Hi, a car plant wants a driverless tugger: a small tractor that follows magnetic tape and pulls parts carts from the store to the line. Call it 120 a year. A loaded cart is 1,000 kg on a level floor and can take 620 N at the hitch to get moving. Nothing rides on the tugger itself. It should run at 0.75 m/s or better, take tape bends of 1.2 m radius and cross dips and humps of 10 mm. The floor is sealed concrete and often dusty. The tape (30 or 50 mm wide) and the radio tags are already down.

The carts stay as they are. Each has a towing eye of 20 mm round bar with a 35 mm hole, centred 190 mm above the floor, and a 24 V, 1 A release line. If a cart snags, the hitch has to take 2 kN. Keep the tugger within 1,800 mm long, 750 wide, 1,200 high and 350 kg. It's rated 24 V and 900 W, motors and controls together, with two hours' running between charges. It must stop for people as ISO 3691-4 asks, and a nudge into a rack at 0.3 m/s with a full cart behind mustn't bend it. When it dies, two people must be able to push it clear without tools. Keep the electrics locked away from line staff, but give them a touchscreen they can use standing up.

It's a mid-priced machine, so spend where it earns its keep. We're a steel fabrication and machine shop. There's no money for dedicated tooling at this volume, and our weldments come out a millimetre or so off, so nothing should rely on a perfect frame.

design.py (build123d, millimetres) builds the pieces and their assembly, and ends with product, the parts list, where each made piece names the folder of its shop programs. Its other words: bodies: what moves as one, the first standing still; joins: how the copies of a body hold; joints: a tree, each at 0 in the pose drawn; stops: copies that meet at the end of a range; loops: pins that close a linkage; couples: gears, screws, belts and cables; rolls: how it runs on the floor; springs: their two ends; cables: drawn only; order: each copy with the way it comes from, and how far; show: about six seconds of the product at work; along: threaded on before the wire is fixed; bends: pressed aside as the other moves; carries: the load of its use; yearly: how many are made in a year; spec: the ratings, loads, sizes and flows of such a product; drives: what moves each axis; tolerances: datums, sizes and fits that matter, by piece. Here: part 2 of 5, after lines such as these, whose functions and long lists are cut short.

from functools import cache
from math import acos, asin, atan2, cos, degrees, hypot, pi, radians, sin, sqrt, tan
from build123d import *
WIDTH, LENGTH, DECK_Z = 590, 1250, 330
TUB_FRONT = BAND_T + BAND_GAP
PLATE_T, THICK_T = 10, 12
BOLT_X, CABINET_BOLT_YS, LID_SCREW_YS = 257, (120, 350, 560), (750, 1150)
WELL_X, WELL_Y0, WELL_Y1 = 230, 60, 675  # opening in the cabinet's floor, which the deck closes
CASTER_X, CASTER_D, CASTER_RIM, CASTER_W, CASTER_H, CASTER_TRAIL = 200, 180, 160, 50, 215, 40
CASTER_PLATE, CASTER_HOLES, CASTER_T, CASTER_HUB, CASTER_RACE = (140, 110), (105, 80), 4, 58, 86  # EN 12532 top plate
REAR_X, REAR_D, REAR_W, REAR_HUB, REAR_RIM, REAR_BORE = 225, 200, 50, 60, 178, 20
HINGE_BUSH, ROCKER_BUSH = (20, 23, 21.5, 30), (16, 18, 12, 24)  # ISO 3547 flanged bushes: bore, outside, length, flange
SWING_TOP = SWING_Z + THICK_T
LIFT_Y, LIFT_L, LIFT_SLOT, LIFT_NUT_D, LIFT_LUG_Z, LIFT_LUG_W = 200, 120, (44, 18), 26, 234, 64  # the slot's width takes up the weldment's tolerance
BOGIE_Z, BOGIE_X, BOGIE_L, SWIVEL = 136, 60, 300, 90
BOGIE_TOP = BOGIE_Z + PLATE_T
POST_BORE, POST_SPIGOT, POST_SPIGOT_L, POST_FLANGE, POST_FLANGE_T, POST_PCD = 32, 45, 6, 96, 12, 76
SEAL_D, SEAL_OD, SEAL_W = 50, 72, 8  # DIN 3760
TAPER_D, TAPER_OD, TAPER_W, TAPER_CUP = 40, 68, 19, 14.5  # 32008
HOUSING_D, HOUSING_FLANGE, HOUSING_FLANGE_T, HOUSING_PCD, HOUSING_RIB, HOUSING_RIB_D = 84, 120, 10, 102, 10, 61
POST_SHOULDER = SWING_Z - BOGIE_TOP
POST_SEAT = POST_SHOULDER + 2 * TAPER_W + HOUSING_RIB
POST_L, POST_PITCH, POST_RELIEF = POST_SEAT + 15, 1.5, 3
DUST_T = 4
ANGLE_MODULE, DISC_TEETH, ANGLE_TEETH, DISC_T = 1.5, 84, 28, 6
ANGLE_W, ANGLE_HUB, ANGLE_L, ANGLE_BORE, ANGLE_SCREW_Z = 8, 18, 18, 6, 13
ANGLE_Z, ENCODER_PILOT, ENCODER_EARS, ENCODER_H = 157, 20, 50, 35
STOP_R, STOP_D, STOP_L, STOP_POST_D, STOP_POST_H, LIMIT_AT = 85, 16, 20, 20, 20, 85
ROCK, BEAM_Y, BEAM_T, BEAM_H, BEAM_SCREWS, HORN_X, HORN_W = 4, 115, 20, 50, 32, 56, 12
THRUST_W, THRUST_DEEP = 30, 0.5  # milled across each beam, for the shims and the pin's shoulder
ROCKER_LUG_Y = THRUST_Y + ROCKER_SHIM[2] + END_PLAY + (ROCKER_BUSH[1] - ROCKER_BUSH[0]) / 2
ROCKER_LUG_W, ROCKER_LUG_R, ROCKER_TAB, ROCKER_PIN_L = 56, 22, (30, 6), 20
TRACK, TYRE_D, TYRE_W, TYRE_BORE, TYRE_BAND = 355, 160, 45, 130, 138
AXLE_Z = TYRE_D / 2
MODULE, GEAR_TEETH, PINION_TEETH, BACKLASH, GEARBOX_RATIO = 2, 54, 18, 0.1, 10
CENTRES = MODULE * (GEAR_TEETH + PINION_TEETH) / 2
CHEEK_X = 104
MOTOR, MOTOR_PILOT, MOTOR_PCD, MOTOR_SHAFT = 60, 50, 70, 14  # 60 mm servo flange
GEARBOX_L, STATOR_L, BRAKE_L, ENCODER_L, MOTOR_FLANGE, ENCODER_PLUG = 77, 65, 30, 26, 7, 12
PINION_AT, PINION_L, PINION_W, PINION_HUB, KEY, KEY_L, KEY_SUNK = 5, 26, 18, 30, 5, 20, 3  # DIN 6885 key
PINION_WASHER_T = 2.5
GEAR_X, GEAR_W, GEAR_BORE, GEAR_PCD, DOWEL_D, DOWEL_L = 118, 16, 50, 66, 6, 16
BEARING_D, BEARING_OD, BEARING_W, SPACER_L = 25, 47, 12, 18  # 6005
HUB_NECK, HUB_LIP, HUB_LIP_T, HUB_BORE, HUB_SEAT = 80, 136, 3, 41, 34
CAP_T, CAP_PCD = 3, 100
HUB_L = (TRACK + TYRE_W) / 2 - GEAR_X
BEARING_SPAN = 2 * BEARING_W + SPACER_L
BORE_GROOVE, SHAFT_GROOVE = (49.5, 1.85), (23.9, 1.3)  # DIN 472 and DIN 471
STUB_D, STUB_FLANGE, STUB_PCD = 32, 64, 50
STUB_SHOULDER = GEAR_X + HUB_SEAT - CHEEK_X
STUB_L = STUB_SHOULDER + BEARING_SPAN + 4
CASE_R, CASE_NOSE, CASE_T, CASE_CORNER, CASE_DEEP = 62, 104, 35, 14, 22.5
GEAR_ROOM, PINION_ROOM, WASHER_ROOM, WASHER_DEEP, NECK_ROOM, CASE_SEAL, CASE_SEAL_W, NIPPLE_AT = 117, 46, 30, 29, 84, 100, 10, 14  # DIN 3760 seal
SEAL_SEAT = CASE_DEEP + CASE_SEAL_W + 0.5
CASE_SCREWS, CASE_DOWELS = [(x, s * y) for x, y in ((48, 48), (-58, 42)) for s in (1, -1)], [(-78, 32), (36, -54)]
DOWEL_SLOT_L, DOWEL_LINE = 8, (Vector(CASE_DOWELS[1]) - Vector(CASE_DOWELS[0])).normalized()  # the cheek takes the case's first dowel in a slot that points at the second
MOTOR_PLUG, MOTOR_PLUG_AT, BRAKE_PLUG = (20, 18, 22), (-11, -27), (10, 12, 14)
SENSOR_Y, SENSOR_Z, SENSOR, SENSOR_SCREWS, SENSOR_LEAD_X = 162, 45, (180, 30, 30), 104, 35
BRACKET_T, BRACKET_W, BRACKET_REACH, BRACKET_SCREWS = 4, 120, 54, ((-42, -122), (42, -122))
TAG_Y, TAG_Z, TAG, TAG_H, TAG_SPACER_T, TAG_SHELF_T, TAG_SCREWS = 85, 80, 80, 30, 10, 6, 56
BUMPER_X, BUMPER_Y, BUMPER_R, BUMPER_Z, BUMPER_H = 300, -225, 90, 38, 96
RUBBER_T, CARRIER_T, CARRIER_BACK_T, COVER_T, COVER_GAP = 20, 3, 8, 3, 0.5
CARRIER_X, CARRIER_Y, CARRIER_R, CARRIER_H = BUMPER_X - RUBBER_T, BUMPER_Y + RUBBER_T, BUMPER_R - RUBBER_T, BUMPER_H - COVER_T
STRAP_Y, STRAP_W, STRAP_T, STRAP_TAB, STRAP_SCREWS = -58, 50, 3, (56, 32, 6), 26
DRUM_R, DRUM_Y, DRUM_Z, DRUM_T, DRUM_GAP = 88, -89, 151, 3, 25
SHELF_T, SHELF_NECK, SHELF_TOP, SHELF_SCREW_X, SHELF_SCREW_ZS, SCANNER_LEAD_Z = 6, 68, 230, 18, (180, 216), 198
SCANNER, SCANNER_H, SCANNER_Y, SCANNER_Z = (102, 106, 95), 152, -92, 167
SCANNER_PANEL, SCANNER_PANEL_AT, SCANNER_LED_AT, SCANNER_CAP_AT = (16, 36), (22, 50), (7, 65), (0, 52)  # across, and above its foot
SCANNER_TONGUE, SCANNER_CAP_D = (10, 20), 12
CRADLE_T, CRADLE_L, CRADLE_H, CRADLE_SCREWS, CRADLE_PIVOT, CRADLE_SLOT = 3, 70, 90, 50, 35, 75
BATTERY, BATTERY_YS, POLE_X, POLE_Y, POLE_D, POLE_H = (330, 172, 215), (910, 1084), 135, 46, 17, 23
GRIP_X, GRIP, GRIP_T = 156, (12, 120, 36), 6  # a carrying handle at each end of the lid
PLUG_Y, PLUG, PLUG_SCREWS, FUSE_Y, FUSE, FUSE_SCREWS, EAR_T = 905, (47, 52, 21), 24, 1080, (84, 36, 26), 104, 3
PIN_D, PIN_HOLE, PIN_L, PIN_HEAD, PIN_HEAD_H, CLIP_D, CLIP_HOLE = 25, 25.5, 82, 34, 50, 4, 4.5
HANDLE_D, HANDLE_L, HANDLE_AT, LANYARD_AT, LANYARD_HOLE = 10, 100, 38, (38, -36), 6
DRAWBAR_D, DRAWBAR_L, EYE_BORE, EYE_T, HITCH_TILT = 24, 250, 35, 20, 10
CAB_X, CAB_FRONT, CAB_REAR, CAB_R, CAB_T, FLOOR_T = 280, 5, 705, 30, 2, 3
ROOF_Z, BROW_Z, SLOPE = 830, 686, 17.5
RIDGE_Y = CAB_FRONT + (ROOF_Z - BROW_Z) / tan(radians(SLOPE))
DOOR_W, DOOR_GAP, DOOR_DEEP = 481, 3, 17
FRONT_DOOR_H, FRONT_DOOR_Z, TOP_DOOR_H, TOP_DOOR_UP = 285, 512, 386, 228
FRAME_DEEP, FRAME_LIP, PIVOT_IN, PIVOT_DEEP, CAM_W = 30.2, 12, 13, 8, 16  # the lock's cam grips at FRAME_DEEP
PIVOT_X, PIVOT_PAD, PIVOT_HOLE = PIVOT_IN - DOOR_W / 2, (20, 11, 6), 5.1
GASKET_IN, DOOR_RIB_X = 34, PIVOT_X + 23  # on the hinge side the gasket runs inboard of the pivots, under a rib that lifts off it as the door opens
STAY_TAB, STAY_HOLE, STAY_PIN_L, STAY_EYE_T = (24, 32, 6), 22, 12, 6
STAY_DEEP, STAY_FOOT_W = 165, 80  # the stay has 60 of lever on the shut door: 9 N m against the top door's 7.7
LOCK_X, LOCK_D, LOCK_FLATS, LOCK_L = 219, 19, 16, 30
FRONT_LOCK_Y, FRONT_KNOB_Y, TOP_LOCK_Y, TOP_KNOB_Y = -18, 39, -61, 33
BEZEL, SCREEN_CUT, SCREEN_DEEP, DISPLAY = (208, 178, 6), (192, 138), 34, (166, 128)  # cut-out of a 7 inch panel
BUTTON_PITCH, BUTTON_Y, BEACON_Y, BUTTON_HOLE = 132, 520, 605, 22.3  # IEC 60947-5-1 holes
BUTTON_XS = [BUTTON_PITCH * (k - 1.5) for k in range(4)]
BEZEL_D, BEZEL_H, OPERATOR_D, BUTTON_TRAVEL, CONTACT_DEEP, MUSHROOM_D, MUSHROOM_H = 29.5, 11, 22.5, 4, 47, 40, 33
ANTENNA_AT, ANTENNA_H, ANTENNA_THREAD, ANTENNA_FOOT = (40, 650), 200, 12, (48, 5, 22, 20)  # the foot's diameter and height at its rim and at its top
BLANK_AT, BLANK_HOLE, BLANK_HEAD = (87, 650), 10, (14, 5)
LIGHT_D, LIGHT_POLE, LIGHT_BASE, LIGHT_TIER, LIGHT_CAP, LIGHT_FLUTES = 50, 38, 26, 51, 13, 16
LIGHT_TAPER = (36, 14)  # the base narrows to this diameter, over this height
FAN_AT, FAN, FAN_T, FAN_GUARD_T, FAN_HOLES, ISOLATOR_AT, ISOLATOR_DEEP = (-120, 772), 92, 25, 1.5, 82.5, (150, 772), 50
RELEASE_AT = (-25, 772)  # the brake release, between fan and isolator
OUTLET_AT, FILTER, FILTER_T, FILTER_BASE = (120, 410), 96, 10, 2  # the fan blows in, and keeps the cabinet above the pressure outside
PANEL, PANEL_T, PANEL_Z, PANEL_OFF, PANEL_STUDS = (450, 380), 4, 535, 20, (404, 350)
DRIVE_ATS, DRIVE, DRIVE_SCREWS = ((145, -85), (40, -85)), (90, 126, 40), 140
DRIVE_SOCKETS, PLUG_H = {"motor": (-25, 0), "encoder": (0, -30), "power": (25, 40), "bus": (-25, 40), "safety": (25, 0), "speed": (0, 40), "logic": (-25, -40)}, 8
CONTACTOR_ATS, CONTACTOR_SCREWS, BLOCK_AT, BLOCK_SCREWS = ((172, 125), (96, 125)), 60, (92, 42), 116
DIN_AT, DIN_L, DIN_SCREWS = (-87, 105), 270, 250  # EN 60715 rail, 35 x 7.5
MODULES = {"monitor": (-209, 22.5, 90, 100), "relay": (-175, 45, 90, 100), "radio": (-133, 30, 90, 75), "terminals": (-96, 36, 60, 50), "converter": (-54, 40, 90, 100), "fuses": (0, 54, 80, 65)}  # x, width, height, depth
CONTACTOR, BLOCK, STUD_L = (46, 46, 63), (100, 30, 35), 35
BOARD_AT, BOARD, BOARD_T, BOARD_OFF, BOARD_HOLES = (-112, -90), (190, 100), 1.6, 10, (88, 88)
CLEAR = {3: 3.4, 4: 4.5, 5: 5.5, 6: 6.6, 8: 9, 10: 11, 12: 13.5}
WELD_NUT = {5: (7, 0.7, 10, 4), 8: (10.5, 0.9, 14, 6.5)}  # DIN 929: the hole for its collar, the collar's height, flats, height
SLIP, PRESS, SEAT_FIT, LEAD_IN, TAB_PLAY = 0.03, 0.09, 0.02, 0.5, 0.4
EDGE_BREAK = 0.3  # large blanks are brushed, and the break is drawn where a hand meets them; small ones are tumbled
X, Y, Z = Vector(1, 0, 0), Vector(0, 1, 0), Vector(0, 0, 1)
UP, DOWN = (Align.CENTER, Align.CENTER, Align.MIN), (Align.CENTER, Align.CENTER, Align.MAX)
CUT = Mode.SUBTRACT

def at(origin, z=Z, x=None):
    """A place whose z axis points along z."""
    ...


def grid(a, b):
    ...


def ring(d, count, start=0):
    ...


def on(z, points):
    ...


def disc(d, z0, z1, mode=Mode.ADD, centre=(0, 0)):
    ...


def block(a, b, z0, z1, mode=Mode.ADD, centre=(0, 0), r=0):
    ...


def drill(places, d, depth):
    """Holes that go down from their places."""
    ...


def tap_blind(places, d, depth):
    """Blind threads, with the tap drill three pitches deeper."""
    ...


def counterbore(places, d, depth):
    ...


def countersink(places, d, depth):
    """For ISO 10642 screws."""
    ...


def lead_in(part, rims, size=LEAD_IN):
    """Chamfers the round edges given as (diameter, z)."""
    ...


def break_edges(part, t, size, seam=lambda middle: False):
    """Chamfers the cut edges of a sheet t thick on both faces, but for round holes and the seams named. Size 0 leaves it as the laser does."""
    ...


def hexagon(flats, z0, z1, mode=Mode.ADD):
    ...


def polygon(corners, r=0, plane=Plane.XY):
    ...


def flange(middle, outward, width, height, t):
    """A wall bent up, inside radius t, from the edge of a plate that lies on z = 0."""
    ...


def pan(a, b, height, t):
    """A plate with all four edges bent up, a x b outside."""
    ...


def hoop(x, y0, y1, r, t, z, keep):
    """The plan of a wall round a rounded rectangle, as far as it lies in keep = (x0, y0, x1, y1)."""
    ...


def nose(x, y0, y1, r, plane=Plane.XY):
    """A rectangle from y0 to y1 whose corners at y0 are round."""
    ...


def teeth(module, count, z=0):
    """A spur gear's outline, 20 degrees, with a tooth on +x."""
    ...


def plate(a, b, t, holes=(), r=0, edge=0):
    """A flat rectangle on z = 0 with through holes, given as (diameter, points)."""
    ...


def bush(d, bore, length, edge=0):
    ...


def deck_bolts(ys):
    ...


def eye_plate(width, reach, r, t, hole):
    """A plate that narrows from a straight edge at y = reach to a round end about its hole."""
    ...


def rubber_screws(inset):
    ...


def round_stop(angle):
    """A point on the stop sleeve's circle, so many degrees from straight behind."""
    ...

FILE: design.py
def make_post():
    with BuildPart() as post:
        disc(POST_SPIGOT - SLIP, -POST_SPIGOT_L, 0)
        disc(POST_FLANGE, 0, POST_FLANGE_T)
        disc(SEAL_D, POST_FLANGE_T, POST_SHOULDER)
        disc(TAPER_D + SEAT_FIT, POST_SHOULDER, POST_SEAT - 1)
        disc(TAPER_D - 2.4, POST_SEAT - 1, POST_SEAT - 1 + POST_RELIEF)
        disc(TAPER_D, POST_SEAT - 1 + POST_RELIEF, POST_L)  # M40 x 1.5
        disc(POST_BORE, -POST_SPIGOT_L, POST_L, CUT)  # the bogie's cables rise through it
        lead_in(post, [(POST_SPIGOT, -POST_SPIGOT_L), (POST_FLANGE, 0), (POST_FLANGE, POST_FLANGE_T)])
        lead_in(post, [(SEAL_D, POST_SHOULDER), (TAPER_D, POST_L), (POST_BORE, POST_L), (POST_BORE, -POST_SPIGOT_L)], 1)
        drill(on(POST_FLANGE_T, ring(POST_PCD, 6)), 8, POST_FLANGE_T)
        drill(on(POST_FLANGE_T, ring(POST_PCD, 3, 30)), 4, POST_FLANGE_T)
    return post.part


def make_dust_ring():
    return bush(HOUSING_D - 2, TAPER_D + 0.3, DUST_T)


def make_angle_disc():
    with BuildPart() as gear:
        extrude(teeth(ANGLE_MODULE, DISC_TEETH), amount=DISC_T, dir=Z)
        disc(SEAL_D + 0.1, 0, DISC_T, CUT)
        lead_in(gear, [(SEAL_D, 0), (SEAL_D, DISC_T)])
        countersink(on(DISC_T, ring(POST_PCD, 3, 30)), 4, DISC_T)
    return gear.part


def make_angle_pinion():
    with BuildPart() as gear:
        extrude(teeth(ANGLE_MODULE, ANGLE_TEETH), amount=ANGLE_W, dir=Z)
        disc(ANGLE_HUB, ANGLE_W, ANGLE_L)
        disc(ANGLE_BORE, 0, ANGLE_L, CUT)
        lead_in(gear, [(ANGLE_HUB, ANGLE_L)])
        drill([at((0, ANGLE_HUB / 2, ANGLE_SCREW_Z), Y)], 4, ANGLE_HUB / 2)
    return gear.part


def make_stop_sleeve():
    with BuildPart() as sleeve:
        disc(STOP_D, 0, STOP_L)
        chamfer(sleeve.edges().filter_by(GeomType.CIRCLE), LEAD_IN)
        disc(8.5, 0, STOP_L, CUT)
    return sleeve.part


def make_stop_post():  # takes the force of both wheels steering against it
    with BuildPart() as post:
        disc(STOP_POST_D, 0, STOP_POST_H)
        chamfer(post.edges().filter_by(GeomType.CIRCLE), LEAD_IN)
        disc(8, 0, STOP_POST_H, CUT)
    return post.part


# Bogie

def both_halves(points):
    return [(s * x, s * y) for s in (1, -1) for x, y in points]


def make_bogie_plate():
    with BuildPart() as part:
        add(plate(2 * BOGIE_X, BOGIE_L, PLATE_T, [(POST_SPIGOT, [(0, 0)]), (CLEAR[8], ring(POST_PCD, 6)), (8, [round_stop(0)]), (5, both_halves(BRACKET_SCREWS))], r=3))
        lead_in(part, [(POST_SPIGOT, PLATE_T)])
        for s in (1, -1):  # slots that locate the lugs
            block(ROCKER_TAB[0] + TAB_PLAY, THICK_T + TAB_PLAY, 0, PLATE_T, CUT, (0, s * (ROCKER_LUG_Y + THICK_T / 2)))
    return part.part


def make_rocker_lug():
    with BuildPart() as lug:
        add(eye_plate(ROCKER_LUG_W, BOGIE_Z - AXLE_Z, ROCKER_LUG_R, THICK_T, ROCKER_BUSH[1]))  # H7
        block(*ROCKER_TAB, 0, THICK_T, centre=(0, BOGIE_Z - AXLE_Z + ROCKER_TAB[1] / 2))  # plug welded in the bogie plate
        lead_in(lug, [(ROCKER_BUSH[1], 0)], 1)
    return lug.part


HORN_H = (BOGIE_Z - AXLE_Z - HORN_X * sin(radians(ROCK))) / cos(radians(ROCK))
BEAM_SIDE = [(CHEEK_X, -BEAM_H / 2), (CHEEK_X, BEAM_H / 2), (HORN_X + HORN_W, BEAM_H / 2), (HORN_X, HORN_H), (HORN_X - HORN_W, HORN_H), (HORN_X - HORN_W, BEAM_H / 2)]
BEAM_OUTLINE = BEAM_SIDE + [(-x, y) for x, y in BEAM_SIDE[::-1]]


def make_rocker_beam():
    """The pivot's axis is its z. Its horns meet the bogie plate at the ends of the rock."""
    ends = lambda y: [at((s * CHEEK_X, y, BEAM_T / 2), X * s) for s in (1, -1)]
    with BuildPart() as beam:
        extrude(polygon(BEAM_OUTLINE), amount=BEAM_T, dir=Z)
        block(THRUST_W, BEAM_H, BEAM_T - THRUST_DEEP, BEAM_T, CUT)
        disc(12, 0, BEAM_T, CUT)
        tap_blind(ends(BEAM_SCREWS / 2) + ends(-BEAM_SCREWS / 2), 8, 18)
        drill(ends(0), DOWEL_D, DOWEL_L / 2 + 1)
    return beam.part


MOTOR_HOLES = ring(MOTOR_PCD, 4, 45)
CHEEK_HOLES = ring(STUB_PCD, 4, 45) + [(x - CENTRES, y) for x, y in MOTOR_HOLES]
BEAM_HOLES, BEAM_DOWELS = grid(2 * BEAM_Y, BEAM_SCREWS), [(BEAM_Y, 0), (-BEAM_Y, 0)]


def make_cheek():
    """The wheel's axis is its z; the motor's lies at -x. It is the back wall of the gear case."""
    end = BEAM_Y + BEAM_T / 2
    side = [(CASE_R, -CASE_R), (end, -BEAM_H / 2 - 2), (end, BEAM_H / 2 + 2), (CASE_R, CASE_R)]
    with BuildPart() as cheek:
        extrude(polygon(side + [(-x, y) for x, y in side[::-1]], 8), amount=PLATE_T, dir=Z)
        disc(STUB_D, 0, PLATE_T, CUT)
        disc(MOTOR_PILOT, 0, PLATE_T, CUT, (-CENTRES, 0))
        lead_in(cheek, [(STUB_D, 0), (MOTOR_PILOT, 0)])
        counterbore(on(PLATE_T, CHEEK_HOLES), 5, PLATE_T)
        for d, points in ((CLEAR[5], CASE_SCREWS), (CLEAR[8], BEAM_HOLES), (DOWEL_D, CASE_DOWELS[1:] + BEAM_DOWELS)):
            drill(on(PLATE_T, points), d, PLATE_T)
        with BuildSketch(Plane(CASE_DOWELS[0], DOWEL_LINE, Z)):
            SlotOverall(DOWEL_SLOT_L, DOWEL_D + SLIP)
        extrude(amount=PLATE_T, mode=CUT)
    return cheek.part


def make_stub_axle():
    groove = STUB_SHOULDER + BEARING_SPAN
    with BuildPart() as stub:
        disc(STUB_FLANGE, -PLATE_T, 0)
        disc(STUB_D - SLIP, 0, STUB_SHOULDER)
        disc(BEARING_D, STUB_SHOULDER, groove)  # ground to g6, as the inner rings stand still; drawn size on size
        disc(SHAFT_GROOVE[0], groove, groove + SHAFT_GROOVE[1])
        disc(BEARING_D, groove + SHAFT_GROOVE[1], STUB_L)
        lead_in(stub, [(STUB_FLANGE, -PLATE_T), (STUB_FLANGE, 0), (STUB_D, STUB_SHOULDER), (BEARING_D, STUB_L)])
        drill(on(0, ring(STUB_PCD, 4, 45)), 5, PLATE_T)
    return stub.part


DOWEL_AT, CAP_SCREWS = ring(GEAR_PCD, 1, 30), ring(CAP_PCD, 4, 45)


def make_wheel_hub():
    lip, groove = HUB_L - TYRE_W, HUB_SEAT + BEARING_SPAN
    with BuildPart() as hub:
        disc(GEAR_BORE - SLIP, 0, GEAR_W)
        disc(HUB_NECK, GEAR_W, lip - HUB_LIP_T)  # the case's seal runs here
        disc(HUB_LIP, lip - HUB_LIP_T, lip)
        disc(TYRE_BORE + PRESS, lip, HUB_L)  # knurled
        disc(HUB_BORE, 0, HUB_SEAT, CUT)
        disc(BEARING_OD - SEAT_FIT, HUB_SEAT, HUB_L, CUT)  # N7, between a shoulder and a circlip
        disc(BORE_GROOVE[0], groove, groove + BORE_GROOVE[1], CUT)
        lead_in(hub, [(GEAR_BORE, 0), (HUB_NECK, GEAR_W), (TYRE_BORE, HUB_L), (BEARING_OD, HUB_L)], 1)
        tap_blind([at((x, y, GEAR_W), -Z) for x, y in ring(GEAR_PCD, 6)], 6, 13)
        tap_blind(on(HUB_L, CAP_SCREWS), 5, 10)
        drill([at((x, y, GEAR_W), -Z) for x, y in DOWEL_AT], DOWEL_D, DOWEL_L / 2 + 1)
    return hub.part


def make_hub_cap():  # shuts the bearings in and keeps the tyre on
    with BuildPart() as cap:
        disc(HUB_LIP, 0, CAP_T)
        drill(on(CAP_T, CAP_SCREWS), CLEAR[5], CAP_T)
    return cap.part


def make_bearing_spacer():
    return bush(BEARING_OD - 0.2, HUB_BORE, SPACER_L)


def make_wheel_gear():
    with BuildPart() as gear:
        extrude(teeth(MODULE, GEAR_TEETH), amount=GEAR_W, dir=Z)
        disc(GEAR_BORE, 0, GEAR_W, CUT)
        lead_in(gear, [(GEAR_BORE, 0), (GEAR_BORE, GEAR_W)], 1)
        counterbore([at((x, y, 0), -Z) for x, y in ring(GEAR_PCD, 6)], 6, GEAR_W)
        drill(on(GEAR_W, DOWEL_AT), DOWEL_D, GEAR_W)
    return gear.part


KEYWAY_TO = MOTOR_SHAFT / 2 + 2.3


def make_pinion():
    with BuildPart() as gear:
        disc(PINION_HUB, 0, PINION_L - PINION_W)
        extrude(teeth(MODULE, PINION_TEETH, PINION_L - PINION_W), amount=PINION_W, dir=Z)
        disc(MOTOR_SHAFT, 0, PINION_L, CUT)
        lead_in(gear, [(PINION_HUB, 0), (MOTOR_SHAFT, 0)])
        block(KEYWAY_TO, KEY, 0, PINION_L, CUT, (KEYWAY_TO / 2, 0))
    return gear.part


def make_pinion_washer():
    return bush(24, CLEAR[5], PINION_WASHER_T)


CASE_NIPPLE = at((-CASE_NOSE, 0, NIPPLE_AT), -X)


def make_gear_case():  # holds the gear pair in grease; its face is set on the cheek with liquid gasket
    """Its open face lies on z = 0 about the wheel's axis; the pinion is at -x."""
    side = [(CASE_R, CASE_R), (CASE_CORNER - CASE_R, CASE_R), (-CASE_NOSE, MOTOR / 2)]
    with BuildPart() as case:
        extrude(polygon(side + [(x, -y) for x, y in side[::-1]], CASE_CORNER), amount=CASE_T, dir=Z)
        for d, depth in ((GEAR_ROOM, CASE_DEEP), (CASE_SEAL, SEAL_SEAT), (NECK_ROOM, CASE_T)):
            disc(d, 0, depth, CUT)
        for d, depth in ((PINION_ROOM, CASE_DEEP), (WASHER_ROOM, WASHER_DEEP)):
            disc(d, 0, depth, CUT, (-CENTRES, 0))
        lead_in(case, [(CASE_SEAL, CASE_DEEP)])
        tap_blind([at((x, y, 0), -Z) for x, y in CASE_SCREWS], 5, 12)
        drill([at((x, y, 0), -Z) for x, y in CASE_DOWELS], DOWEL_D, DOWEL_L / 2 + 1)
        drill([CASE_NIPPLE], 6, CASE_NOSE - CENTRES)
    return case.part


def make_sensor_bracket():
    """Hangs from the bogie plate's front edge; its y is the height above the floor."""
    t, top, low = BRACKET_T, BOGIE_TOP + BRACKET_T, SENSOR_Z - SENSOR[1] / 2
    with BuildPart() as bracket:
        block(BRACKET_W, top - 2 * t - low, 0, t, centre=(0, (top - 2 * t + low) / 2))
        add(flange((0, top - 2 * t), Y, BRACKET_W, BRACKET_REACH, t))
        drill([(x, SENSOR_Z, t) for x, _ in ring(SENSOR_SCREWS, 2)], CLEAR[5], t)
        drill([(-SENSOR_LEAD_X, SENSOR_Z, t)], 14, t)
        drill([at((x, top, SENSOR_Y + y), Y) for x, y in BRACKET_SCREWS], CLEAR[5], t)
    return bracket.part


# Cabinet

SLOPE_PLANE = Plane((0, CAB_FRONT, BROW_Z), X, (0, -sin(radians(SLOPE)), cos(radians(SLOPE))))
FRONT_DOOR_AT = at((0, CAB_FRONT, FRONT_DOOR_Z), -Y)
TOP_DOOR_AT = Location(SLOPE_PLANE) * Pos(0, TOP_DOOR_UP)


def under_roof(depth):
    """Side view of all that lies so deep under the roof and the slope."""
    ridge = (RIDGE_Y + depth * tan(radians(SLOPE / 2)), ROOF_Z - depth)
    start = (0, ridge[1] - ridge[0] * tan(radians(SLOPE)))
    with BuildSketch(Plane.YZ) as side:
        with BuildLine():
            Polyline((0, DECK_Z), (CAB_REAR, DECK_Z), (CAB_REAR, ridge[1]), ridge, start, close=True)
        make_face()
        fillet(side.vertices().sort_by_distance((*ridge, 0))[0], 2 * CAB_T - depth)
    return side.sketch


def door_opening(place, height):
    with Locations(place):
        Box(DOOR_W + 2 * DOOR_GAP, height + 2 * DOOR_GAP, 3 * CAB_T, mode=CUT)


def make_cabinet_wall(edge=EDGE_BREAK):
    with BuildPart(mode=Mode.PRIVATE) as form:
        extrude(nose(CAB_X, CAB_FRONT, CAB_REAR, CAB_R, Plane.XY.offset(DECK_Z)), amount=ROOF_Z - DECK_Z, dir=Z)
        extrude(under_roof(CAB_T), amount=2 * CAB_X, both=True, mode=Mode.INTERSECT)
    with BuildPart() as wall:
        for face in form.faces().filter_by(lambda f: abs(f.normal_at().Z) < 0.01 and f.normal_at().Y < 0.5):
            thicken(face, amount=-CAB_T)
        door_opening(FRONT_DOOR_AT, FRONT_DOOR_H)
        break_edges(wall, CAB_T, edge)
    return wall.part


ROOF_HOLES = [(x, BUTTON_Y) for x in BUTTON_XS] + [(BUTTON_XS[k], BEACON_Y) for k in (0, 1, 3)]


def make_cabinet_top(edge=EDGE_BREAK):
    with BuildPart() as top:
        extrude(under_roof(0), amount=CAB_X, both=True)
        extrude(under_roof(CAB_T), amount=CAB_X, both=True, mode=CUT)
        extrude(nose(CAB_X, 0, LENGTH, CAB_R, SLOPE_PLANE), amount=ROOF_Z, both=True, mode=Mode.INTERSECT)
        door_opening(TOP_DOOR_AT, TOP_DOOR_H)
        break_edges(top, CAB_T, edge)
        drill(on(ROOF_Z, ROOF_HOLES), BUTTON_HOLE, CAB_T)
        drill(on(ROOF_Z, [ANTENNA_AT]), ANTENNA_THREAD + 0.5, CAB_T)
        drill(on(ROOF_Z, [BLANK_AT]), BLANK_HOLE, CAB_T)
    return top.part


VENT_SCREWS = [(x + dx, y + dy) for x, y in (FAN_AT, OUTLET_AT) for dx, dy in grid(FAN_HOLES, FAN_HOLES)]


def grille(centre):
    """Slots that fill the circle of a fan."""
    for k in range(-4, 5):
        with Locations((centre[0], centre[1] + 9 * k)):
            SlotOverall(2 * round(sqrt((FAN / 2 - 3) ** 2 - (9 * k) ** 2)), 6)


def make_cabinet_back():
    """Its y is the height above the floor."""
    with BuildPart() as back:
        block(2 * (CAB_X - CAB_T), ROOF_Z - CAB_T - DECK_Z, 0, CAB_T, centre=(0, (ROOF_Z - CAB_T + DECK_Z) / 2))
        with BuildSketch():
            grille(FAN_AT)
            grille(OUTLET_AT)
        extrude(amount=CAB_T, mode=CUT)
        drill(on(CAB_T, VENT_SCREWS), CLEAR[4], CAB_T)
        drill(on(CAB_T, [ISOLATOR_AT, RELEASE_AT]), BUTTON_HOLE, CAB_T)
    return back.part


def make_cabinet_floor():
    with BuildPart() as floor:
        extrude(nose(CAB_X - CAB_T, CAB_FRONT + CAB_T, CAB_REAR - CAB_T, CAB_R - CAB_T), amount=FLOOR_T, dir=Z)
        block(2 * WELL_X, WELL_Y1 - WELL_Y0, 0, FLOOR_T, CUT, (0, (WELL_Y0 + WELL_Y1) / 2), r=10)
        drill(on(FLOOR_T, deck_bolts(CABINET_BOLT_YS)), WELD_NUT[8][0], FLOOR_T)
    return floor.part


def door_frame(height):
    """A rebate welded behind a door's opening; its back lies on z = 0."""
    a, b = DOOR_W + 2 * DOOR_GAP, height + 2 * DOOR_GAP
    with BuildPart() as frame:
        add(pan(a + 2 * CAB_T, b + 2 * CAB_T, FRAME_DEEP - CAB_T, CAB_T))
        block(a - 2 * FRAME_LIP - GASKET_IN, b - 2 * FRAME_LIP, 0, CAB_T, CUT, (GASKET_IN / 2, 0), r=3)
        drill([at((PIVOT_X, s * (b / 2 + CAB_T), FRAME_DEEP - PIVOT_DEEP), Y * s) for s in (1, -1)], PIVOT_HOLE, CAB_T)
    return frame.part


def make_front_frame():
    return door_frame(FRONT_DOOR_H)


def make_top_frame():
    return door_frame(TOP_DOOR_H)

def make_pivot_pad():  # drilled and tapped through the frame after welding
    return plate(*PIVOT_PAD, [(5, [(0, 0)])], r=1)


def door(height, lock_y, knob_y):
    """Its face lies on z = 0, its edges are bent toward -z."""
    with BuildPart() as leaf:
        add(pan(DOOR_W, height, DOOR_DEEP, CAB_T), rotation=(180, 0, 0))
        drill([at((PIVOT_X, s * height / 2, -PIVOT_DEEP), Y * s) for s in (1, -1)], 6.2, CAB_T)
        drill([(LOCK_X, knob_y, 0)], CLEAR[5], CAB_T)
        with BuildSketch():
            with Locations((LOCK_X, lock_y)):  # double-D hole of a 19 mm cam lock
                Circle(LOCK_D / 2 + 0.1)
                Rectangle(2 * LOCK_D, LOCK_FLATS + 0.2, mode=Mode.INTERSECT)
        extrude(amount=-CAB_T, mode=CUT)
    return leaf.part


def make_front_door():
    return door(FRONT_DOOR_H, FRONT_LOCK_Y, FRONT_KNOB_Y)


def make_top_door():
    with BuildPart() as leaf:
        add(door(TOP_DOOR_H, TOP_LOCK_Y, TOP_KNOB_Y))
        block(*SCREEN_CUT, -CAB_T, 0, CUT)
    return leaf.part


def door_rib(height):
    """Fills the door's section from flange to flange, and ends level with their edges."""
    with BuildPart() as rib:
        extrude(nose(height / 2 - CAB_T, -CAB_T, -DOOR_DEEP, CAB_T), amount=CAB_T, dir=Z)
    return rib.part


def make_front_door_rib():
    return door_rib(FRONT_DOOR_H)


def make_top_door_rib():
    return door_rib(TOP_DOOR_H)


def make_stay_tab():
    with BuildPart() as tab:
        extrude(nose(STAY_TAB[0] / 2, STAY_TAB[1] - STAY_HOLE, -STAY_HOLE, 8), amount=STAY_TAB[2], dir=Z)
        disc(5, 0, STAY_TAB[2], CUT)
    return tab.part


def make_stay_foot():
    return eye_plate(STAY_FOOT_W, STAY_DEEP, STAY_TAB[0] / 2, STAY_TAB[2], 5)


BOARD_SCREWS = [(i * BOARD_HOLES[0], j * BOARD_HOLES[1] / 2) for j in (-1, 1) for i in (-1, 0, 1)]
STANDOFF_ATS = [(BOARD_AT[0] + x, BOARD_AT[1] + y) for x, y in BOARD_SCREWS]
DRIVE_HOLES = [(x, y + s * DRIVE_SCREWS / 2) for x, y in DRIVE_ATS for s in (-1, 1)]
CONTACTOR_HOLES = [(x + s * CONTACTOR_SCREWS / 2, y) for x, y in CONTACTOR_ATS for s in (-1, 1)]
BLOCK_HOLES = [(BLOCK_AT[0] + s * BLOCK_SCREWS / 2, BLOCK_AT[1]) for s in (-1, 1)]
DIN_HOLES = [(DIN_AT[0] + s * DIN_SCREWS / 2, DIN_AT[1]) for s in (-1, 1)]


def make_backplate():
    return plate(*PANEL, PANEL_T, [(CLEAR[6], grid(*PANEL_STUDS)), (4, DRIVE_HOLES + CONTACTOR_HOLES + BLOCK_HOLES + DIN_HOLES), (4.2, STANDOFF_ATS)], r=6)


def make_controller_board():
    return plate(*BOARD, BOARD_T, [(3.2, BOARD_SCREWS)])


# Standard fasteners

BUTTON_HEAD = {4: (7.6, 2.2), 5: (9.5, 2.75), 8: (14, 4.4)}
CAP_HEAD = {4: 7, 5: 8.5, 6: 10, 8: 13, 10: 16}
KEY_SIZE = {4: 3, 5: 4, 6: 5, 8: 6, 10: 8}
HEX = {4: (7, 3.2), 5: (8, 4.7), 6: (10, 5.2), 8: (13, 6.8), 10: (16, 8.4), 12: (18, 10.8), 16: (24, 14.8)}  # flats, nut height
WASHER = {16: (17, 30, 3)}
LOCK_NUT_H = {4: 5, 6: 7, 8: 9.2, 16: 19.6}
SHOULDER = {6: (5, 9.5, 3.86, 2.4, 10, 4.5, 3), 16: (12, 18, 9.57, 4, 24, 10, 8)}  # thread and its length, neck and its length, head, its height, key


@cache
def make_cap_screw(d, length):  # ISO 4762
    with BuildPart() as screw:
        disc(d, -length, 0)
        disc(CAP_HEAD[d], 0, d)
        hexagon(KEY_SIZE[d], d / 2, d, CUT)
    return screw.part


@cache
def make_button_screw(d, length):  # ISO 7380
    head, height = BUTTON_HEAD[d]
    with BuildPart() as screw:
        with BuildSketch(Plane.XZ):
            with BuildLine():
                Polyline((0.2 * head, height), (0, height), (0, -length), (d / 2, -length), (d / 2, 0), (head / 2, 0), (head / 2, 0.15 * height))
                RadiusArc((head / 2, 0.15 * height), (0.2 * head, height), -0.6 * head)
            make_face()
        revolve(axis=Axis.Z)
        hexagon(KEY_SIZE[d] - 1, 0.4 * height, height, CUT)
    return screw.part


@cache
def make_countersunk_screw(d, length):  # ISO 10642
    with BuildPart() as screw:
        disc(d, -length, 0)
        Cone(d / 2, 1.12 * d, 0.62 * d, align=DOWN)
        hexagon(KEY_SIZE[d] - 0.5, -0.45 * d, 0, CUT)
    return screw.part


@cache
def make_board_screw():  # ISO 7045 M3 x 6
    with BuildPart() as screw:
        disc(3, -6, 0)
        disc(5.6, 0, 2.4)
        fillet(screw.edges().sort_by(Axis.Z)[-1], 1.2)
    return screw.part


@cache
def make_hex_bolt(d, length):  # ISO 4017
    with BuildPart() as bolt:
        disc(d, -length, 0)
        hexagon(HEX[d][0], 0, {10: 6.4, 12: 7.5}[d])
    return bolt.part


@cache
def make_nut(d, flats=None, height=None):
    with BuildPart() as nut:
        hexagon(flats or HEX[d][0], 0, height or HEX[d][1])
        disc(d, 0, height or HEX[d][1], CUT)
    return nut.part


@cache
def make_nylon_nut(d):  # ISO 7040
    with BuildPart() as nut:
        add(make_nut(d))
        disc(0.9 * HEX[d][0], HEX[d][1], LOCK_NUT_H[d])
        disc(d, 0, LOCK_NUT_H[d], CUT)
    return nut.part


@cache
def make_weld_nut(d):  # DIN 929, with its projections melted down
    hole, collar, flats, height = WELD_NUT[d]
    with BuildPart() as nut:
        hexagon(flats, 0, height)
        disc(hole - 0.1, -collar, 0)  # d11
        disc(d, -collar, height, CUT)
    return nut.part


@cache
def make_washer(d):  # ISO 7089
    return bush(WASHER[d][1], WASHER[d][0], WASHER[d][2])


@cache
def make_rod(d, length):
    with BuildPart() as rod:
        disc(d, -length, 0)
    return rod.part


def make_dowel():  # ISO 2338; m6 in H7, drawn size on size
    with BuildPart() as dowel:
        disc(DOWEL_D, 0, DOWEL_L)
        chamfer(dowel.edges().filter_by(GeomType.CIRCLE), 0.6)
    return dowel.part


def make_flange_nut():  # DIN 6923 M12
    with BuildPart() as nut:
        disc(LIFT_NUT_D, 0, 1.8)
        hexagon(HEX[12][0], 0, 12)
        disc(12, 0, 12, CUT)
    return nut.part


NUT_SCREW = at((TAPER_D / 2 + 8, 0, 4.5), X)


def make_bearing_nut():  # KM8 size, with a locking screw
    with BuildPart() as nut:
        disc(58, 0, 9)
        disc(TAPER_D, 0, 9, CUT)
        with PolarLocations(29, 4, 45):
            Box(5, 6, 9, align=UP, mode=CUT)
        drill([NUT_SCREW * Pos(0, 0, 2)], 5, 12)
    return nut.part


def make_shoulder_screw(d, length):  # ISO 7379
    thread, reach, neck, neck_l, head, height, key = SHOULDER[d]
    with BuildPart() as screw:
        disc(thread, -reach, -neck_l)
        disc(neck, -neck_l, 0)
        disc(d - SLIP, 0, length)
        disc(head, length, length + height)
        hexagon(key, length + 0.4 * height, length + height, CUT)
    return screw.part


def make_spring_pin():  # ISO 8752, as it sits in its hole
    with BuildPart() as pin:
        add(bush(HANDLE_D, HANDLE_D - 4, HANDLE_L, LEAD_IN))
        block(1, HANDLE_D, 0, HANDLE_L, CUT, (0, -HANDLE_D / 2))
    return pin.part


def make_weld_stud():  # ISO 13918 PT M6
    with BuildPart() as stud:
        disc(6, 0, STUD_L)
        disc(7.5, 0, 0.8)
    return stud.part


def make_parallel_key():  # DIN 6885 A
    with BuildPart() as key:
        with BuildSketch():
            SlotOverall(KEY_L, KEY)
        extrude(amount=KEY)
    return key.part


def circlip(inner, outer, t, gap, lug):
    """A ring with a gap at -y; lug is the radius of its plier eyes' centres."""
    with BuildPart() as clip:
        with BuildSketch():
            Circle(outer / 2)
            Circle(inner / 2, mode=CUT)
            with Locations(*[(s * (gap / 2 + 2), -sqrt(lug ** 2 - (gap / 2 + 2) ** 2)) for s in (1, -1)]):
                Circle(2.1)
                Circle(1, mode=CUT)
            Rectangle(gap, outer, align=(Align.CENTER, Align.MAX), mode=CUT)
        extrude(amount=t)
    return clip.part


def make_shaft_circlip():  # DIN 471 25 x 1.2
    return circlip(SHAFT_GROOVE[0], 29, 1.2, 4.2, 14.2)


def make_bore_circlip():  # DIN 472 47 x 1.75
    return circlip(42, BORE_GROOVE[0], 1.75, 7.3, 20.5)


def make_r_clip(d=CLIP_D, length=85):  # DIN 11024
    grip, loop, bend, y = (PIN_D + d) / 2 + 0.05, 3 * d, 2.5 * d, 4 * d
    x = sqrt((grip + bend) ** 2 - y ** 2)
    back = -x - sqrt((bend + loop) ** 2 - (y - loop) ** 2)
    f, g, tip = loop / (loop + bend), grip / (grip + bend), length + back - loop - d / 2
    with BuildPart() as clip:
        with BuildLine() as wire:
            Line((tip, 0), (back, 0))
            arc = TangentArc((back, 0), (back - f * (x + back), loop + f * (y - loop)), tangent=(-1, 0))
            for end in ((-g * x, g * y), (g * x, g * y), (x + 0.77 * bend, y - 0.64 * bend)):
                arc = TangentArc(arc @ 1, end, tangent=arc % 1)
        with BuildSketch(Plane((tip, 0, 0), z_dir=-X)):
            Circle(d / 2)
        sweep(path=wire.line)
    return clip.part


def make_grease_nipple():  # DIN 71412 A M6
    with BuildPart() as nipple:
        revolve(polygon([(0, -5.5), (3, -5.5), (3, 3), (2.45, 4.4), (2.45, 5.8), (3.25, 6.8), (3.25, 7.9), (1.6, 10.5), (0, 10.5)], plane=Plane.XZ), Axis.Z)
        hexagon(7, 0, 3)
    return nipple.part


# Bought bearings, wheels and drives

def make_bearing_inner():
    return bush(32, BEARING_D, BEARING_W)


def make_bearing_outer():
    return bush(BEARING_OD, 32.2, BEARING_W, 0.3)


def make_taper_cup():
    with BuildPart() as cup:
        revolve(polygon([(28.2, 0), (TAPER_OD / 2, 0), (TAPER_OD / 2, TAPER_CUP), (31.8, TAPER_CUP)], plane=Plane.XZ), Axis.Z)
    return cup.part


def make_taper_cone():  # inner ring, rollers and cage
    with BuildPart() as cone:
        revolve(polygon([(TAPER_D / 2, 0), (24, 0), (24, 2), (28.65, 2), (31.75, TAPER_CUP), (31.75, 17), (26, 17), (26, TAPER_W), (TAPER_D / 2, TAPER_W)], plane=Plane.XZ), Axis.Z)
    return cone.part


def make_shaft_seal(d, outside, width):  # its rubber coat is 0.3 over the bore and its lip 1 under the shaft; drawn as fitted
    r, outer = d / 2, outside / 2
    with BuildPart() as seal:
        revolve(polygon([(r + 1.8, 0), (outer, 0), (outer, width), (outer - 3, width), (outer - 3, 2.2), (r + 2.8, 2.2), (r + 2.8, width - 0.4), (r + 1.8, width - 0.4), (r, width - 2.2), (r + 1.6, 2.2)], plane=Plane.XZ), Axis.Z)
    return seal.part


def make_flanged_bush(bore, outside, length, flange):
    """Its flange stands on z = 0; sold oversize and drawn as pressed in"""
    wall = (outside - bore) / 2
    with BuildPart() as liner:
        disc(outside, wall - length, 0)
        disc(flange, 0, wall)
        disc(bore, wall - length, wall, CUT)
    return liner.part


def wheel_centre(rim, width, hub, bore):
    with BuildPart() as centre:
        disc(rim, -width / 2, width / 2)
        disc(rim + 3, -5, 5)  # keys the tread
        disc(rim - 14, -width / 2, width / 2, CUT)
        disc(rim - 14, -3.5, 3.5)
        with PolarLocations(rim / 4, 6):
            Box(rim / 2 - 10, 5.5, 0.7 * width)
        disc(57, -hub / 2, hub / 2)
        disc(bore, -hub / 2, hub / 2, CUT)
    return centre.part


def tread(d, rim, width, key=3):
    with BuildPart() as tyre:
        disc(d, -width / 2, width / 2)
        fillet(tyre.edges().filter_by(GeomType.CIRCLE), 3)
        disc(rim, -width / 2, width / 2, CUT)
        disc(rim + key, -5, 5, CUT)
    return tyre.part


def make_rear_centre():
    return wheel_centre(REAR_RIM, REAR_W, REAR_HUB - 1, 25.2)


def make_rear_tread():
    return tread(REAR_D, REAR_RIM, REAR_W)


def make_rear_bearings():  # the inner rings and the spacer between them
    return bush(25, REAR_BORE, REAR_HUB)


def make_caster_centre():
    return wheel_centre(CASTER_RIM, CASTER_W, CASTER_HUB - 0.4, 12.2)


def make_caster_tread():
    return tread(CASTER_D, CASTER_RIM, CASTER_W)


CASTER_CROWN = -CASTER_T - 14


def make_caster_plate():
    with BuildPart() as top:
        block(*CASTER_PLATE, -CASTER_T, 0, r=10)
        drill(on(0, grid(*CASTER_HOLES)), CLEAR[10], CASTER_T)
        disc(CASTER_RACE - 8, CASTER_CROWN + 7.2, -CASTER_T)
        disc(14, CASTER_CROWN - CASTER_T - 0.2, -CASTER_T)  # king pin
        disc(21, CASTER_CROWN - CASTER_T - 4, CASTER_CROWN - CASTER_T - 0.2)
    return top.part


def make_caster_fork():
    axle, outside = (CASTER_TRAIL, CASTER_D / 2 - CASTER_H), CASTER_HUB / 2 + CASTER_T
    with BuildPart() as fork:
        with BuildSketch(Plane.YZ):
            with Locations(axle):
                Circle(16)
            with Locations((0, CASTER_CROWN - 7)):
                Rectangle(CASTER_RACE, 14)
            make_hull()
        extrude(amount=outside, both=True)
        block(CASTER_HUB, CASTER_D, -CASTER_H, CASTER_CROWN - CASTER_T, CUT)
        disc(CASTER_RACE, CASTER_CROWN, CASTER_CROWN + 7)
        disc(14.2, CASTER_CROWN - CASTER_T, 0, CUT)
        with Locations(at((0, *axle), X)):
            Cylinder(6, 2 * outside)
        for s in (1, -1):  # bolt head and nut
            with BuildSketch(Plane((s * outside, *axle), Y, X * s)):
                RegularPolygon(9, 6, major_radius=False)
            extrude(amount=7.5)
    return fork.part


def make_tyre_band():
    return bush(TYRE_BAND, TYRE_BORE, TYRE_W)


def make_tyre_tread():
    return tread(TYRE_D, TYRE_BAND, TYRE_W, 0)


COLLAR_SCREW = at((11, 3, 10 - GEARBOX_L), Y)


def make_gearbox_case():
    """Its output flange lies on z = 0."""
    with BuildPart() as case:
        disc(MOTOR_PILOT - SLIP, 0, 3)
        block(MOTOR, MOTOR, -14, 0, r=4)
        disc(MOTOR - 1, -GEARBOX_L, 0)
        block(MOTOR, MOTOR, -GEARBOX_L, 22 - GEARBOX_L, r=4)
        disc(17.2, -20, 3, CUT)
        disc(48, -GEARBOX_L, -20, CUT)
        disc(MOTOR_PILOT, -GEARBOX_L, 3.5 - GEARBOX_L, CUT)
        drill(on(0, MOTOR_HOLES) + [at((x, y, -GEARBOX_L), -Z) for x, y in MOTOR_HOLES], 5, 12)
        drill([COLLAR_SCREW * Pos(0, 0, MOTOR / 2)], 8, MOTOR / 2)  # way to the collar's screw
    return case.part


KEY_AT, SHAFT_END = PINION_AT + PINION_L / 2, PINION_AT + PINION_L - 0.5


def make_gearbox_output():
    with BuildPart() as shaft:
        disc(46, -40, -20.2)  # planet carrier
        disc(17, -20.2, PINION_AT)
        disc(MOTOR_SHAFT, PINION_AT, SHAFT_END)
        disc(5, SHAFT_END - 12, SHAFT_END, CUT)
        with BuildSketch(Plane((MOTOR_SHAFT / 2, 0, KEY_AT), Z, X)):
            SlotOverall(KEY_L, KEY)
        extrude(amount=-KEY_SUNK, mode=CUT)
    return shaft.part


def make_gearbox_input():  # the sun wheel with its clamping collar
    with BuildPart() as sun:
        disc(12, -44, -40.5)
        disc(30, 4 - GEARBOX_L, -44)
        disc(MOTOR_SHAFT, 4 - GEARBOX_L, 31 - GEARBOX_L, CUT)
        block(15, 1, 4 - GEARBOX_L, 24 - GEARBOX_L, CUT, (7.5, 0))
        for d, start, depth in ((7.4, 15, 15), (CLEAR[4], 0, 3), (4, 0, 16)):
            drill([COLLAR_SCREW * Pos(0, 0, start)], d, depth)
    return sun.part


def motor_section(z0, z1):
    block(MOTOR, MOTOR, z0, z1)
    for x, y in MOTOR_HOLES:  # room for the flange screws
        block(16, 16, z0, z1, CUT, (x * 1.1, y * 1.1), r=5)


def make_motor_stator():
    """Its flange lies on z = 0."""
    with BuildPart() as stator:
        disc(MOTOR_PILOT - SLIP, 0, 3)
        motor_section(-STATOR_L, -MOTOR_FLANGE)
        block(MOTOR, MOTOR, -MOTOR_FLANGE, 0, r=4)
        block(*MOTOR_PLUG[:2], MOTOR_PLUG_AT[1] - MOTOR_PLUG[2] / 2, MOTOR_PLUG_AT[1] + MOTOR_PLUG[2] / 2, centre=((MOTOR + MOTOR_PLUG[0]) / 2, MOTOR_PLUG_AT[0]))  # keyed angle plug
        drill(on(0, MOTOR_HOLES), CLEAR[5], MOTOR_FLANGE)
        disc(MOTOR_SHAFT + 0.2, -12, 3, CUT)
        disc(31, -STATOR_L, -12, CUT)
    return stator.part


def make_motor_rotor():
    with BuildPart() as rotor:
        disc(MOTOR_SHAFT, -12.2, 30)
        disc(30, 0.2 - STATOR_L, -12.2)
        disc(10, -STATOR_L - BRAKE_L - 15, 0.2 - STATOR_L)
    return rotor.part


def make_motor_brake():
    with BuildPart() as brake:
        motor_section(-STATOR_L - BRAKE_L, -STATOR_L)
        with Locations(((MOTOR + BRAKE_PLUG[0]) / 2, 0, -STATOR_L - BRAKE_L / 2)):  # keyed angle plug
            Box(*BRAKE_PLUG)
        disc(10.2, -STATOR_L - BRAKE_L, -STATOR_L, CUT)
    return brake.part


def make_motor_encoder():
    face = -STATOR_L - BRAKE_L
    with BuildPart() as encoder:
        motor_section(face - ENCODER_L, face)
        block(12, 15, face - 16, face - 2, centre=(ENCODER_PLUG, MOTOR / 2 + 7.5))  # plug
        disc(10.2, face - 16, face, CUT)
    return encoder.part


# Bought sensors and fittings

def make_angle_encoder():
    with BuildPart() as encoder:
        add(plate(ENCODER_EARS + 12, 38, 3, [(CLEAR[4], ring(ENCODER_EARS, 2))], r=6))
        disc(38, 3, ENCODER_H)
        disc(ENCODER_PILOT - 0.1, -10, 0)
        disc(ANGLE_BORE + 0.1, -10, 15, CUT)
    return encoder.part


def make_angle_shaft():
    with BuildPart() as shaft:
        disc(ANGLE_BORE, ANGLE_Z + 1 - SWING_TOP, 14.9)
    return shaft.part


def make_guide_sensor():
    with BuildPart() as sensor:
        block(SENSOR[0], SENSOR[1], -SENSOR[2], 0, r=2)
        drill(on(0, ring(SENSOR_SCREWS, 2)), 5, 10)
    return sensor.part


def make_tag_reader():
    return plate(TAG, TAG, TAG_H, [(CLEAR[4], ring(TAG_SCREWS, 2))], r=6)


SCANNER_HOLES = [at((s * SCANNER[0] / 2, 0, DRUM_Z + SHELF_T + z - SCANNER_Z), X * s) for s in (1, -1) for z in (CRADLE_PIVOT, CRADLE_SLOT)]
SCANNER_FACE = at((0, -SCANNER[1] / 2, 0), -Y)
TONGUE_AT = SCANNER_FACE * Pos(0, SCANNER[2] - SCANNER_TONGUE[1] / 2)


def make_scanner_body():
    with BuildPart() as body:
        extrude(nose(SCANNER[0] / 2, -SCANNER[1] / 2, SCANNER[1] / 2, 20), amount=SCANNER[2], dir=Z)
        drill(SCANNER_HOLES, 5, 8)
        with Locations(SCANNER_FACE * Pos(*SCANNER_PANEL_AT)):  # recess of the display
            Box(*SCANNER_PANEL, 3, align=DOWN, mode=CUT)
        drill([SCANNER_FACE * Pos(*SCANNER_LED_AT)], 6, 3)
        drill([SCANNER_FACE * Pos(*SCANNER_CAP_AT)], SCANNER_CAP_D, 3)
        with Locations(TONGUE_AT):
            Box(*SCANNER_TONGUE, 3, align=DOWN, mode=CUT)
    return body.part


def make_scanner_display():
    return plate(*SCANNER_PANEL, 2)


def make_scanner_tongue():  # the dark window under the middle of the hood
    return plate(*SCANNER_TONGUE, 2)


def make_scanner_boss(d):  # its lamp, and the cap of its service port
    with BuildPart() as boss:
        disc(d, 0, 4)
        fillet(boss.edges().sort_by(Axis.Z)[-1], 1)
    return boss.part


def make_scanner_hood():
    top = SCANNER_H - SCANNER[2]
    with BuildPart() as hood:
        revolve(polygon([(0, 0), (42, 0), (50, top - 12), (50, top - 3), (47, top), (0, top)], plane=Plane.XZ), Axis.Z)
    return hood.part


def make_sensing_rubber():
    with BuildPart() as rubber:
        extrude(hoop(BUMPER_X, BUMPER_Y, LENGTH, BUMPER_R, RUBBER_T, BUMPER_Z, (-WIDTH, BUMPER_Y, WIDTH, TUB_FRONT)), amount=BUMPER_H)
        fillet([e for e in rubber.edges() if e.bounding_box().size.Z < 0.1 and (abs(e.center().X) > CARRIER_X + 15 or e.center().Y < BUMPER_Y + 1 or e.geom_type == GeomType.CIRCLE and e.radius > CARRIER_R + 1)], 4)
        drill(rubber_screws(0), 5, 10)
    return rubber.part


def make_static_strap():
    """Its screws lie on y = 0."""
    with BuildPart() as strap:
        block(STRAP_W, STRAP_Z + 12, 0, STRAP_T, centre=(0, 6 - STRAP_Z / 2))  # trails on the floor
        drill(on(STRAP_T, ring(STRAP_SCREWS, 2)), CLEAR[5], STRAP_T)
    return strap.part


def make_drawbar():  # the cart's, with its round towing eye
    middle = (EYE_BORE + EYE_T) / 2
    with BuildPart() as bar:
        Torus(middle, EYE_T / 2)
        with Locations(at((0, middle, 0), Y)):
            Cylinder(DRAWBAR_D / 2, DRAWBAR_L - middle, align=UP)
    return bar.part


def make_battery():
    with BuildPart() as battery:
        block(BATTERY[0], BATTERY[1], 0, BATTERY[2], r=6)
        for s in (1, -1):
            disc(POLE_D, BATTERY[2], BATTERY[2] + POLE_H, centre=(s * POLE_X, POLE_Y))
            block(*GRIP[:2], BATTERY[2], BATTERY[2] + GRIP[2], centre=(s * GRIP_X, 0))
            block(GRIP[0], GRIP[1] - 2 * GRIP_T, BATTERY[2], BATTERY[2] + GRIP[2] - GRIP_T, CUT, (s * GRIP_X, 0))
    return battery.part


def make_battery_plug():  # both halves are alike; the battery's is screwed down, and the other pulls out
    return plate(*PLUG, [(CLEAR[4], [(0, s * PLUG_SCREWS / 2) for s in (1, -1)])], r=3)


def eared(a, b, height, screws, d):
    """A housing a x b with a screw ear at each end of its x."""
    with BuildPart() as unit:
        add(plate(screws + 12, min(b, 40), EAR_T, [(CLEAR[d], ring(screws, 2))], r=3))
        block(a, b, 0, height, r=3)
    return unit.part


def make_fuse_holder():
    return eared(*FUSE, FUSE_SCREWS, 5)


def make_servo_drive():
    with BuildPart() as drive:
        add(eared(DRIVE[1], DRIVE[0], DRIVE[2] - PLUG_H, DRIVE_SCREWS, 4), rotation=(0, 0, 90))
        for x, y in DRIVE_SOCKETS.values():  # keyed plugs in their sockets
            block(16, 24, DRIVE[2] - PLUG_H, DRIVE[2], centre=(x, y), r=2)
            block(2, 4, DRIVE[2] - PLUG_H, DRIVE[2], centre=(x + 9, y))
    return drive.part


def make_contactor():
    return eared(*CONTACTOR, CONTACTOR_SCREWS, 4)


def make_power_block():
    return eared(*BLOCK, BLOCK_SCREWS, 4)


def make_din_rail():
    with BuildPart() as rail:
        half = [(13.5, 0), (13.5, 6.5), (17.5, 6.5), (17.5, 7.5), (12.5, 7.5), (12.5, 1)]
        extrude(polygon(half + [(-y, z) for y, z in half[::-1]], plane=Plane.YZ), amount=DIN_L / 2, both=True)
        drill(on(1, ring(DIN_SCREWS, 2)), CLEAR[4], 1)
    return rail.part


def make_module(name):
    """A housing that clips on the top-hat rail, whose foot lies on z = 0."""
    _, width, height, depth = MODULES[name]
    with BuildPart() as module:
        block(width, height, 4, depth, r=1.5)
        block(width, 35, 6.5, 7.5, CUT)
        block(width, 34, 4, 6.5, CUT)
        for y, wide in ((-21, 4), (-15.5, 4)):  # frees the latch
            block(width, wide, 7.5 if y > -17 else 4, 28, CUT, (0, y))
    return module.part


def panel_unit(steps, thread=22, reach=16):
    """Stands on the panel at z = 0 with the given (diameter, height) steps; its thread goes through."""
    with BuildPart() as unit:
        disc(thread, -reach, 0)
        z = 0
        for d, height in steps:
            disc(d, z, z + height)
            z += height
        chamfer(unit.edges().sort_by(Axis.Z)[-1], 1)
    return unit.part


def make_switch_barrel():
    with BuildPart() as barrel:
        add(panel_unit([(BEZEL_D, BEZEL_H)], reach=12))
        block(15, 15, -16, -12)
        disc(OPERATOR_D + 0.3, 1, BEZEL_H, CUT)
    return barrel.part


def make_switch_contacts():
    with BuildPart() as contacts:
        block(30, 40, -24, -12, r=2)
        block(20, 38, -CONTACT_DEEP, -24)
        block(15, 15, -16, -12, CUT)
    return contacts.part


def make_button():
    with BuildPart() as button:
        disc(OPERATOR_D, 1 + BUTTON_TRAVEL, BEZEL_H)
        fillet(button.edges().sort_by(Axis.Z)[-1], 0.8)
    return button.part


def make_selector_handle():
    with BuildPart() as handle:
        disc(OPERATOR_D, 1.1, BEZEL_H + 0.5)
        block(8, 27, BEZEL_H + 0.5, 22, r=3.5)
    return handle.part


def make_switch_key():
    with BuildPart() as key:
        disc(OPERATOR_D, 1.1, BEZEL_H + 0.5)
        with BuildSketch(Plane.XZ):
            with Locations((0, 19.5)):
                RectangleRounded(22, 15, 5)
                Rectangle(8, 10, align=(Align.CENTER, Align.MAX))
        extrude(amount=1, both=True)
    return key.part


def make_stop_head():
    with BuildPart() as head:
        disc(OPERATOR_D, 1 + BUTTON_TRAVEL, 20)
        disc(MUSHROOM_D, 20, MUSHROOM_H)
        fillet(head.edges().sort_by(Axis.Z)[-1], 5)
    return head.part


def make_sounder():
    return panel_unit([(25, 18)], reach=40)


def make_light_pole():
    with BuildPart() as pole:
        add(panel_unit([(28, 2), (22, LIGHT_POLE - 2)]))
        disc(14, LIGHT_POLE, LIGHT_POLE + 3)
        drill([(0, 0, LIGHT_POLE + 3)], 4, 20)
    return pole.part


def make_light_section(height, last=False):
    """The sections sit on each other's spigots, and one screw draws them together."""
    with BuildPart() as section:
        disc(LIGHT_D, 0, height)
        chamfer(section.edges().filter_by(GeomType.CIRCLE), 1)
        disc(14.1, 0, 3.5, CUT)
        disc(8, height - 4, height, CUT) if last else disc(14, height, height + 3)
        disc(CLEAR[4], 0, height + 3, CUT)
    return section.part


def make_light_base():
    with BuildPart() as base:
        add(make_light_section(LIGHT_BASE))
        revolve(polygon([(LIGHT_TAPER[0] / 2, 0), (LIGHT_D / 2, 0), (LIGHT_D / 2, LIGHT_TAPER[1])], plane=Plane.XZ), Axis.Z, mode=CUT)
    return base.part
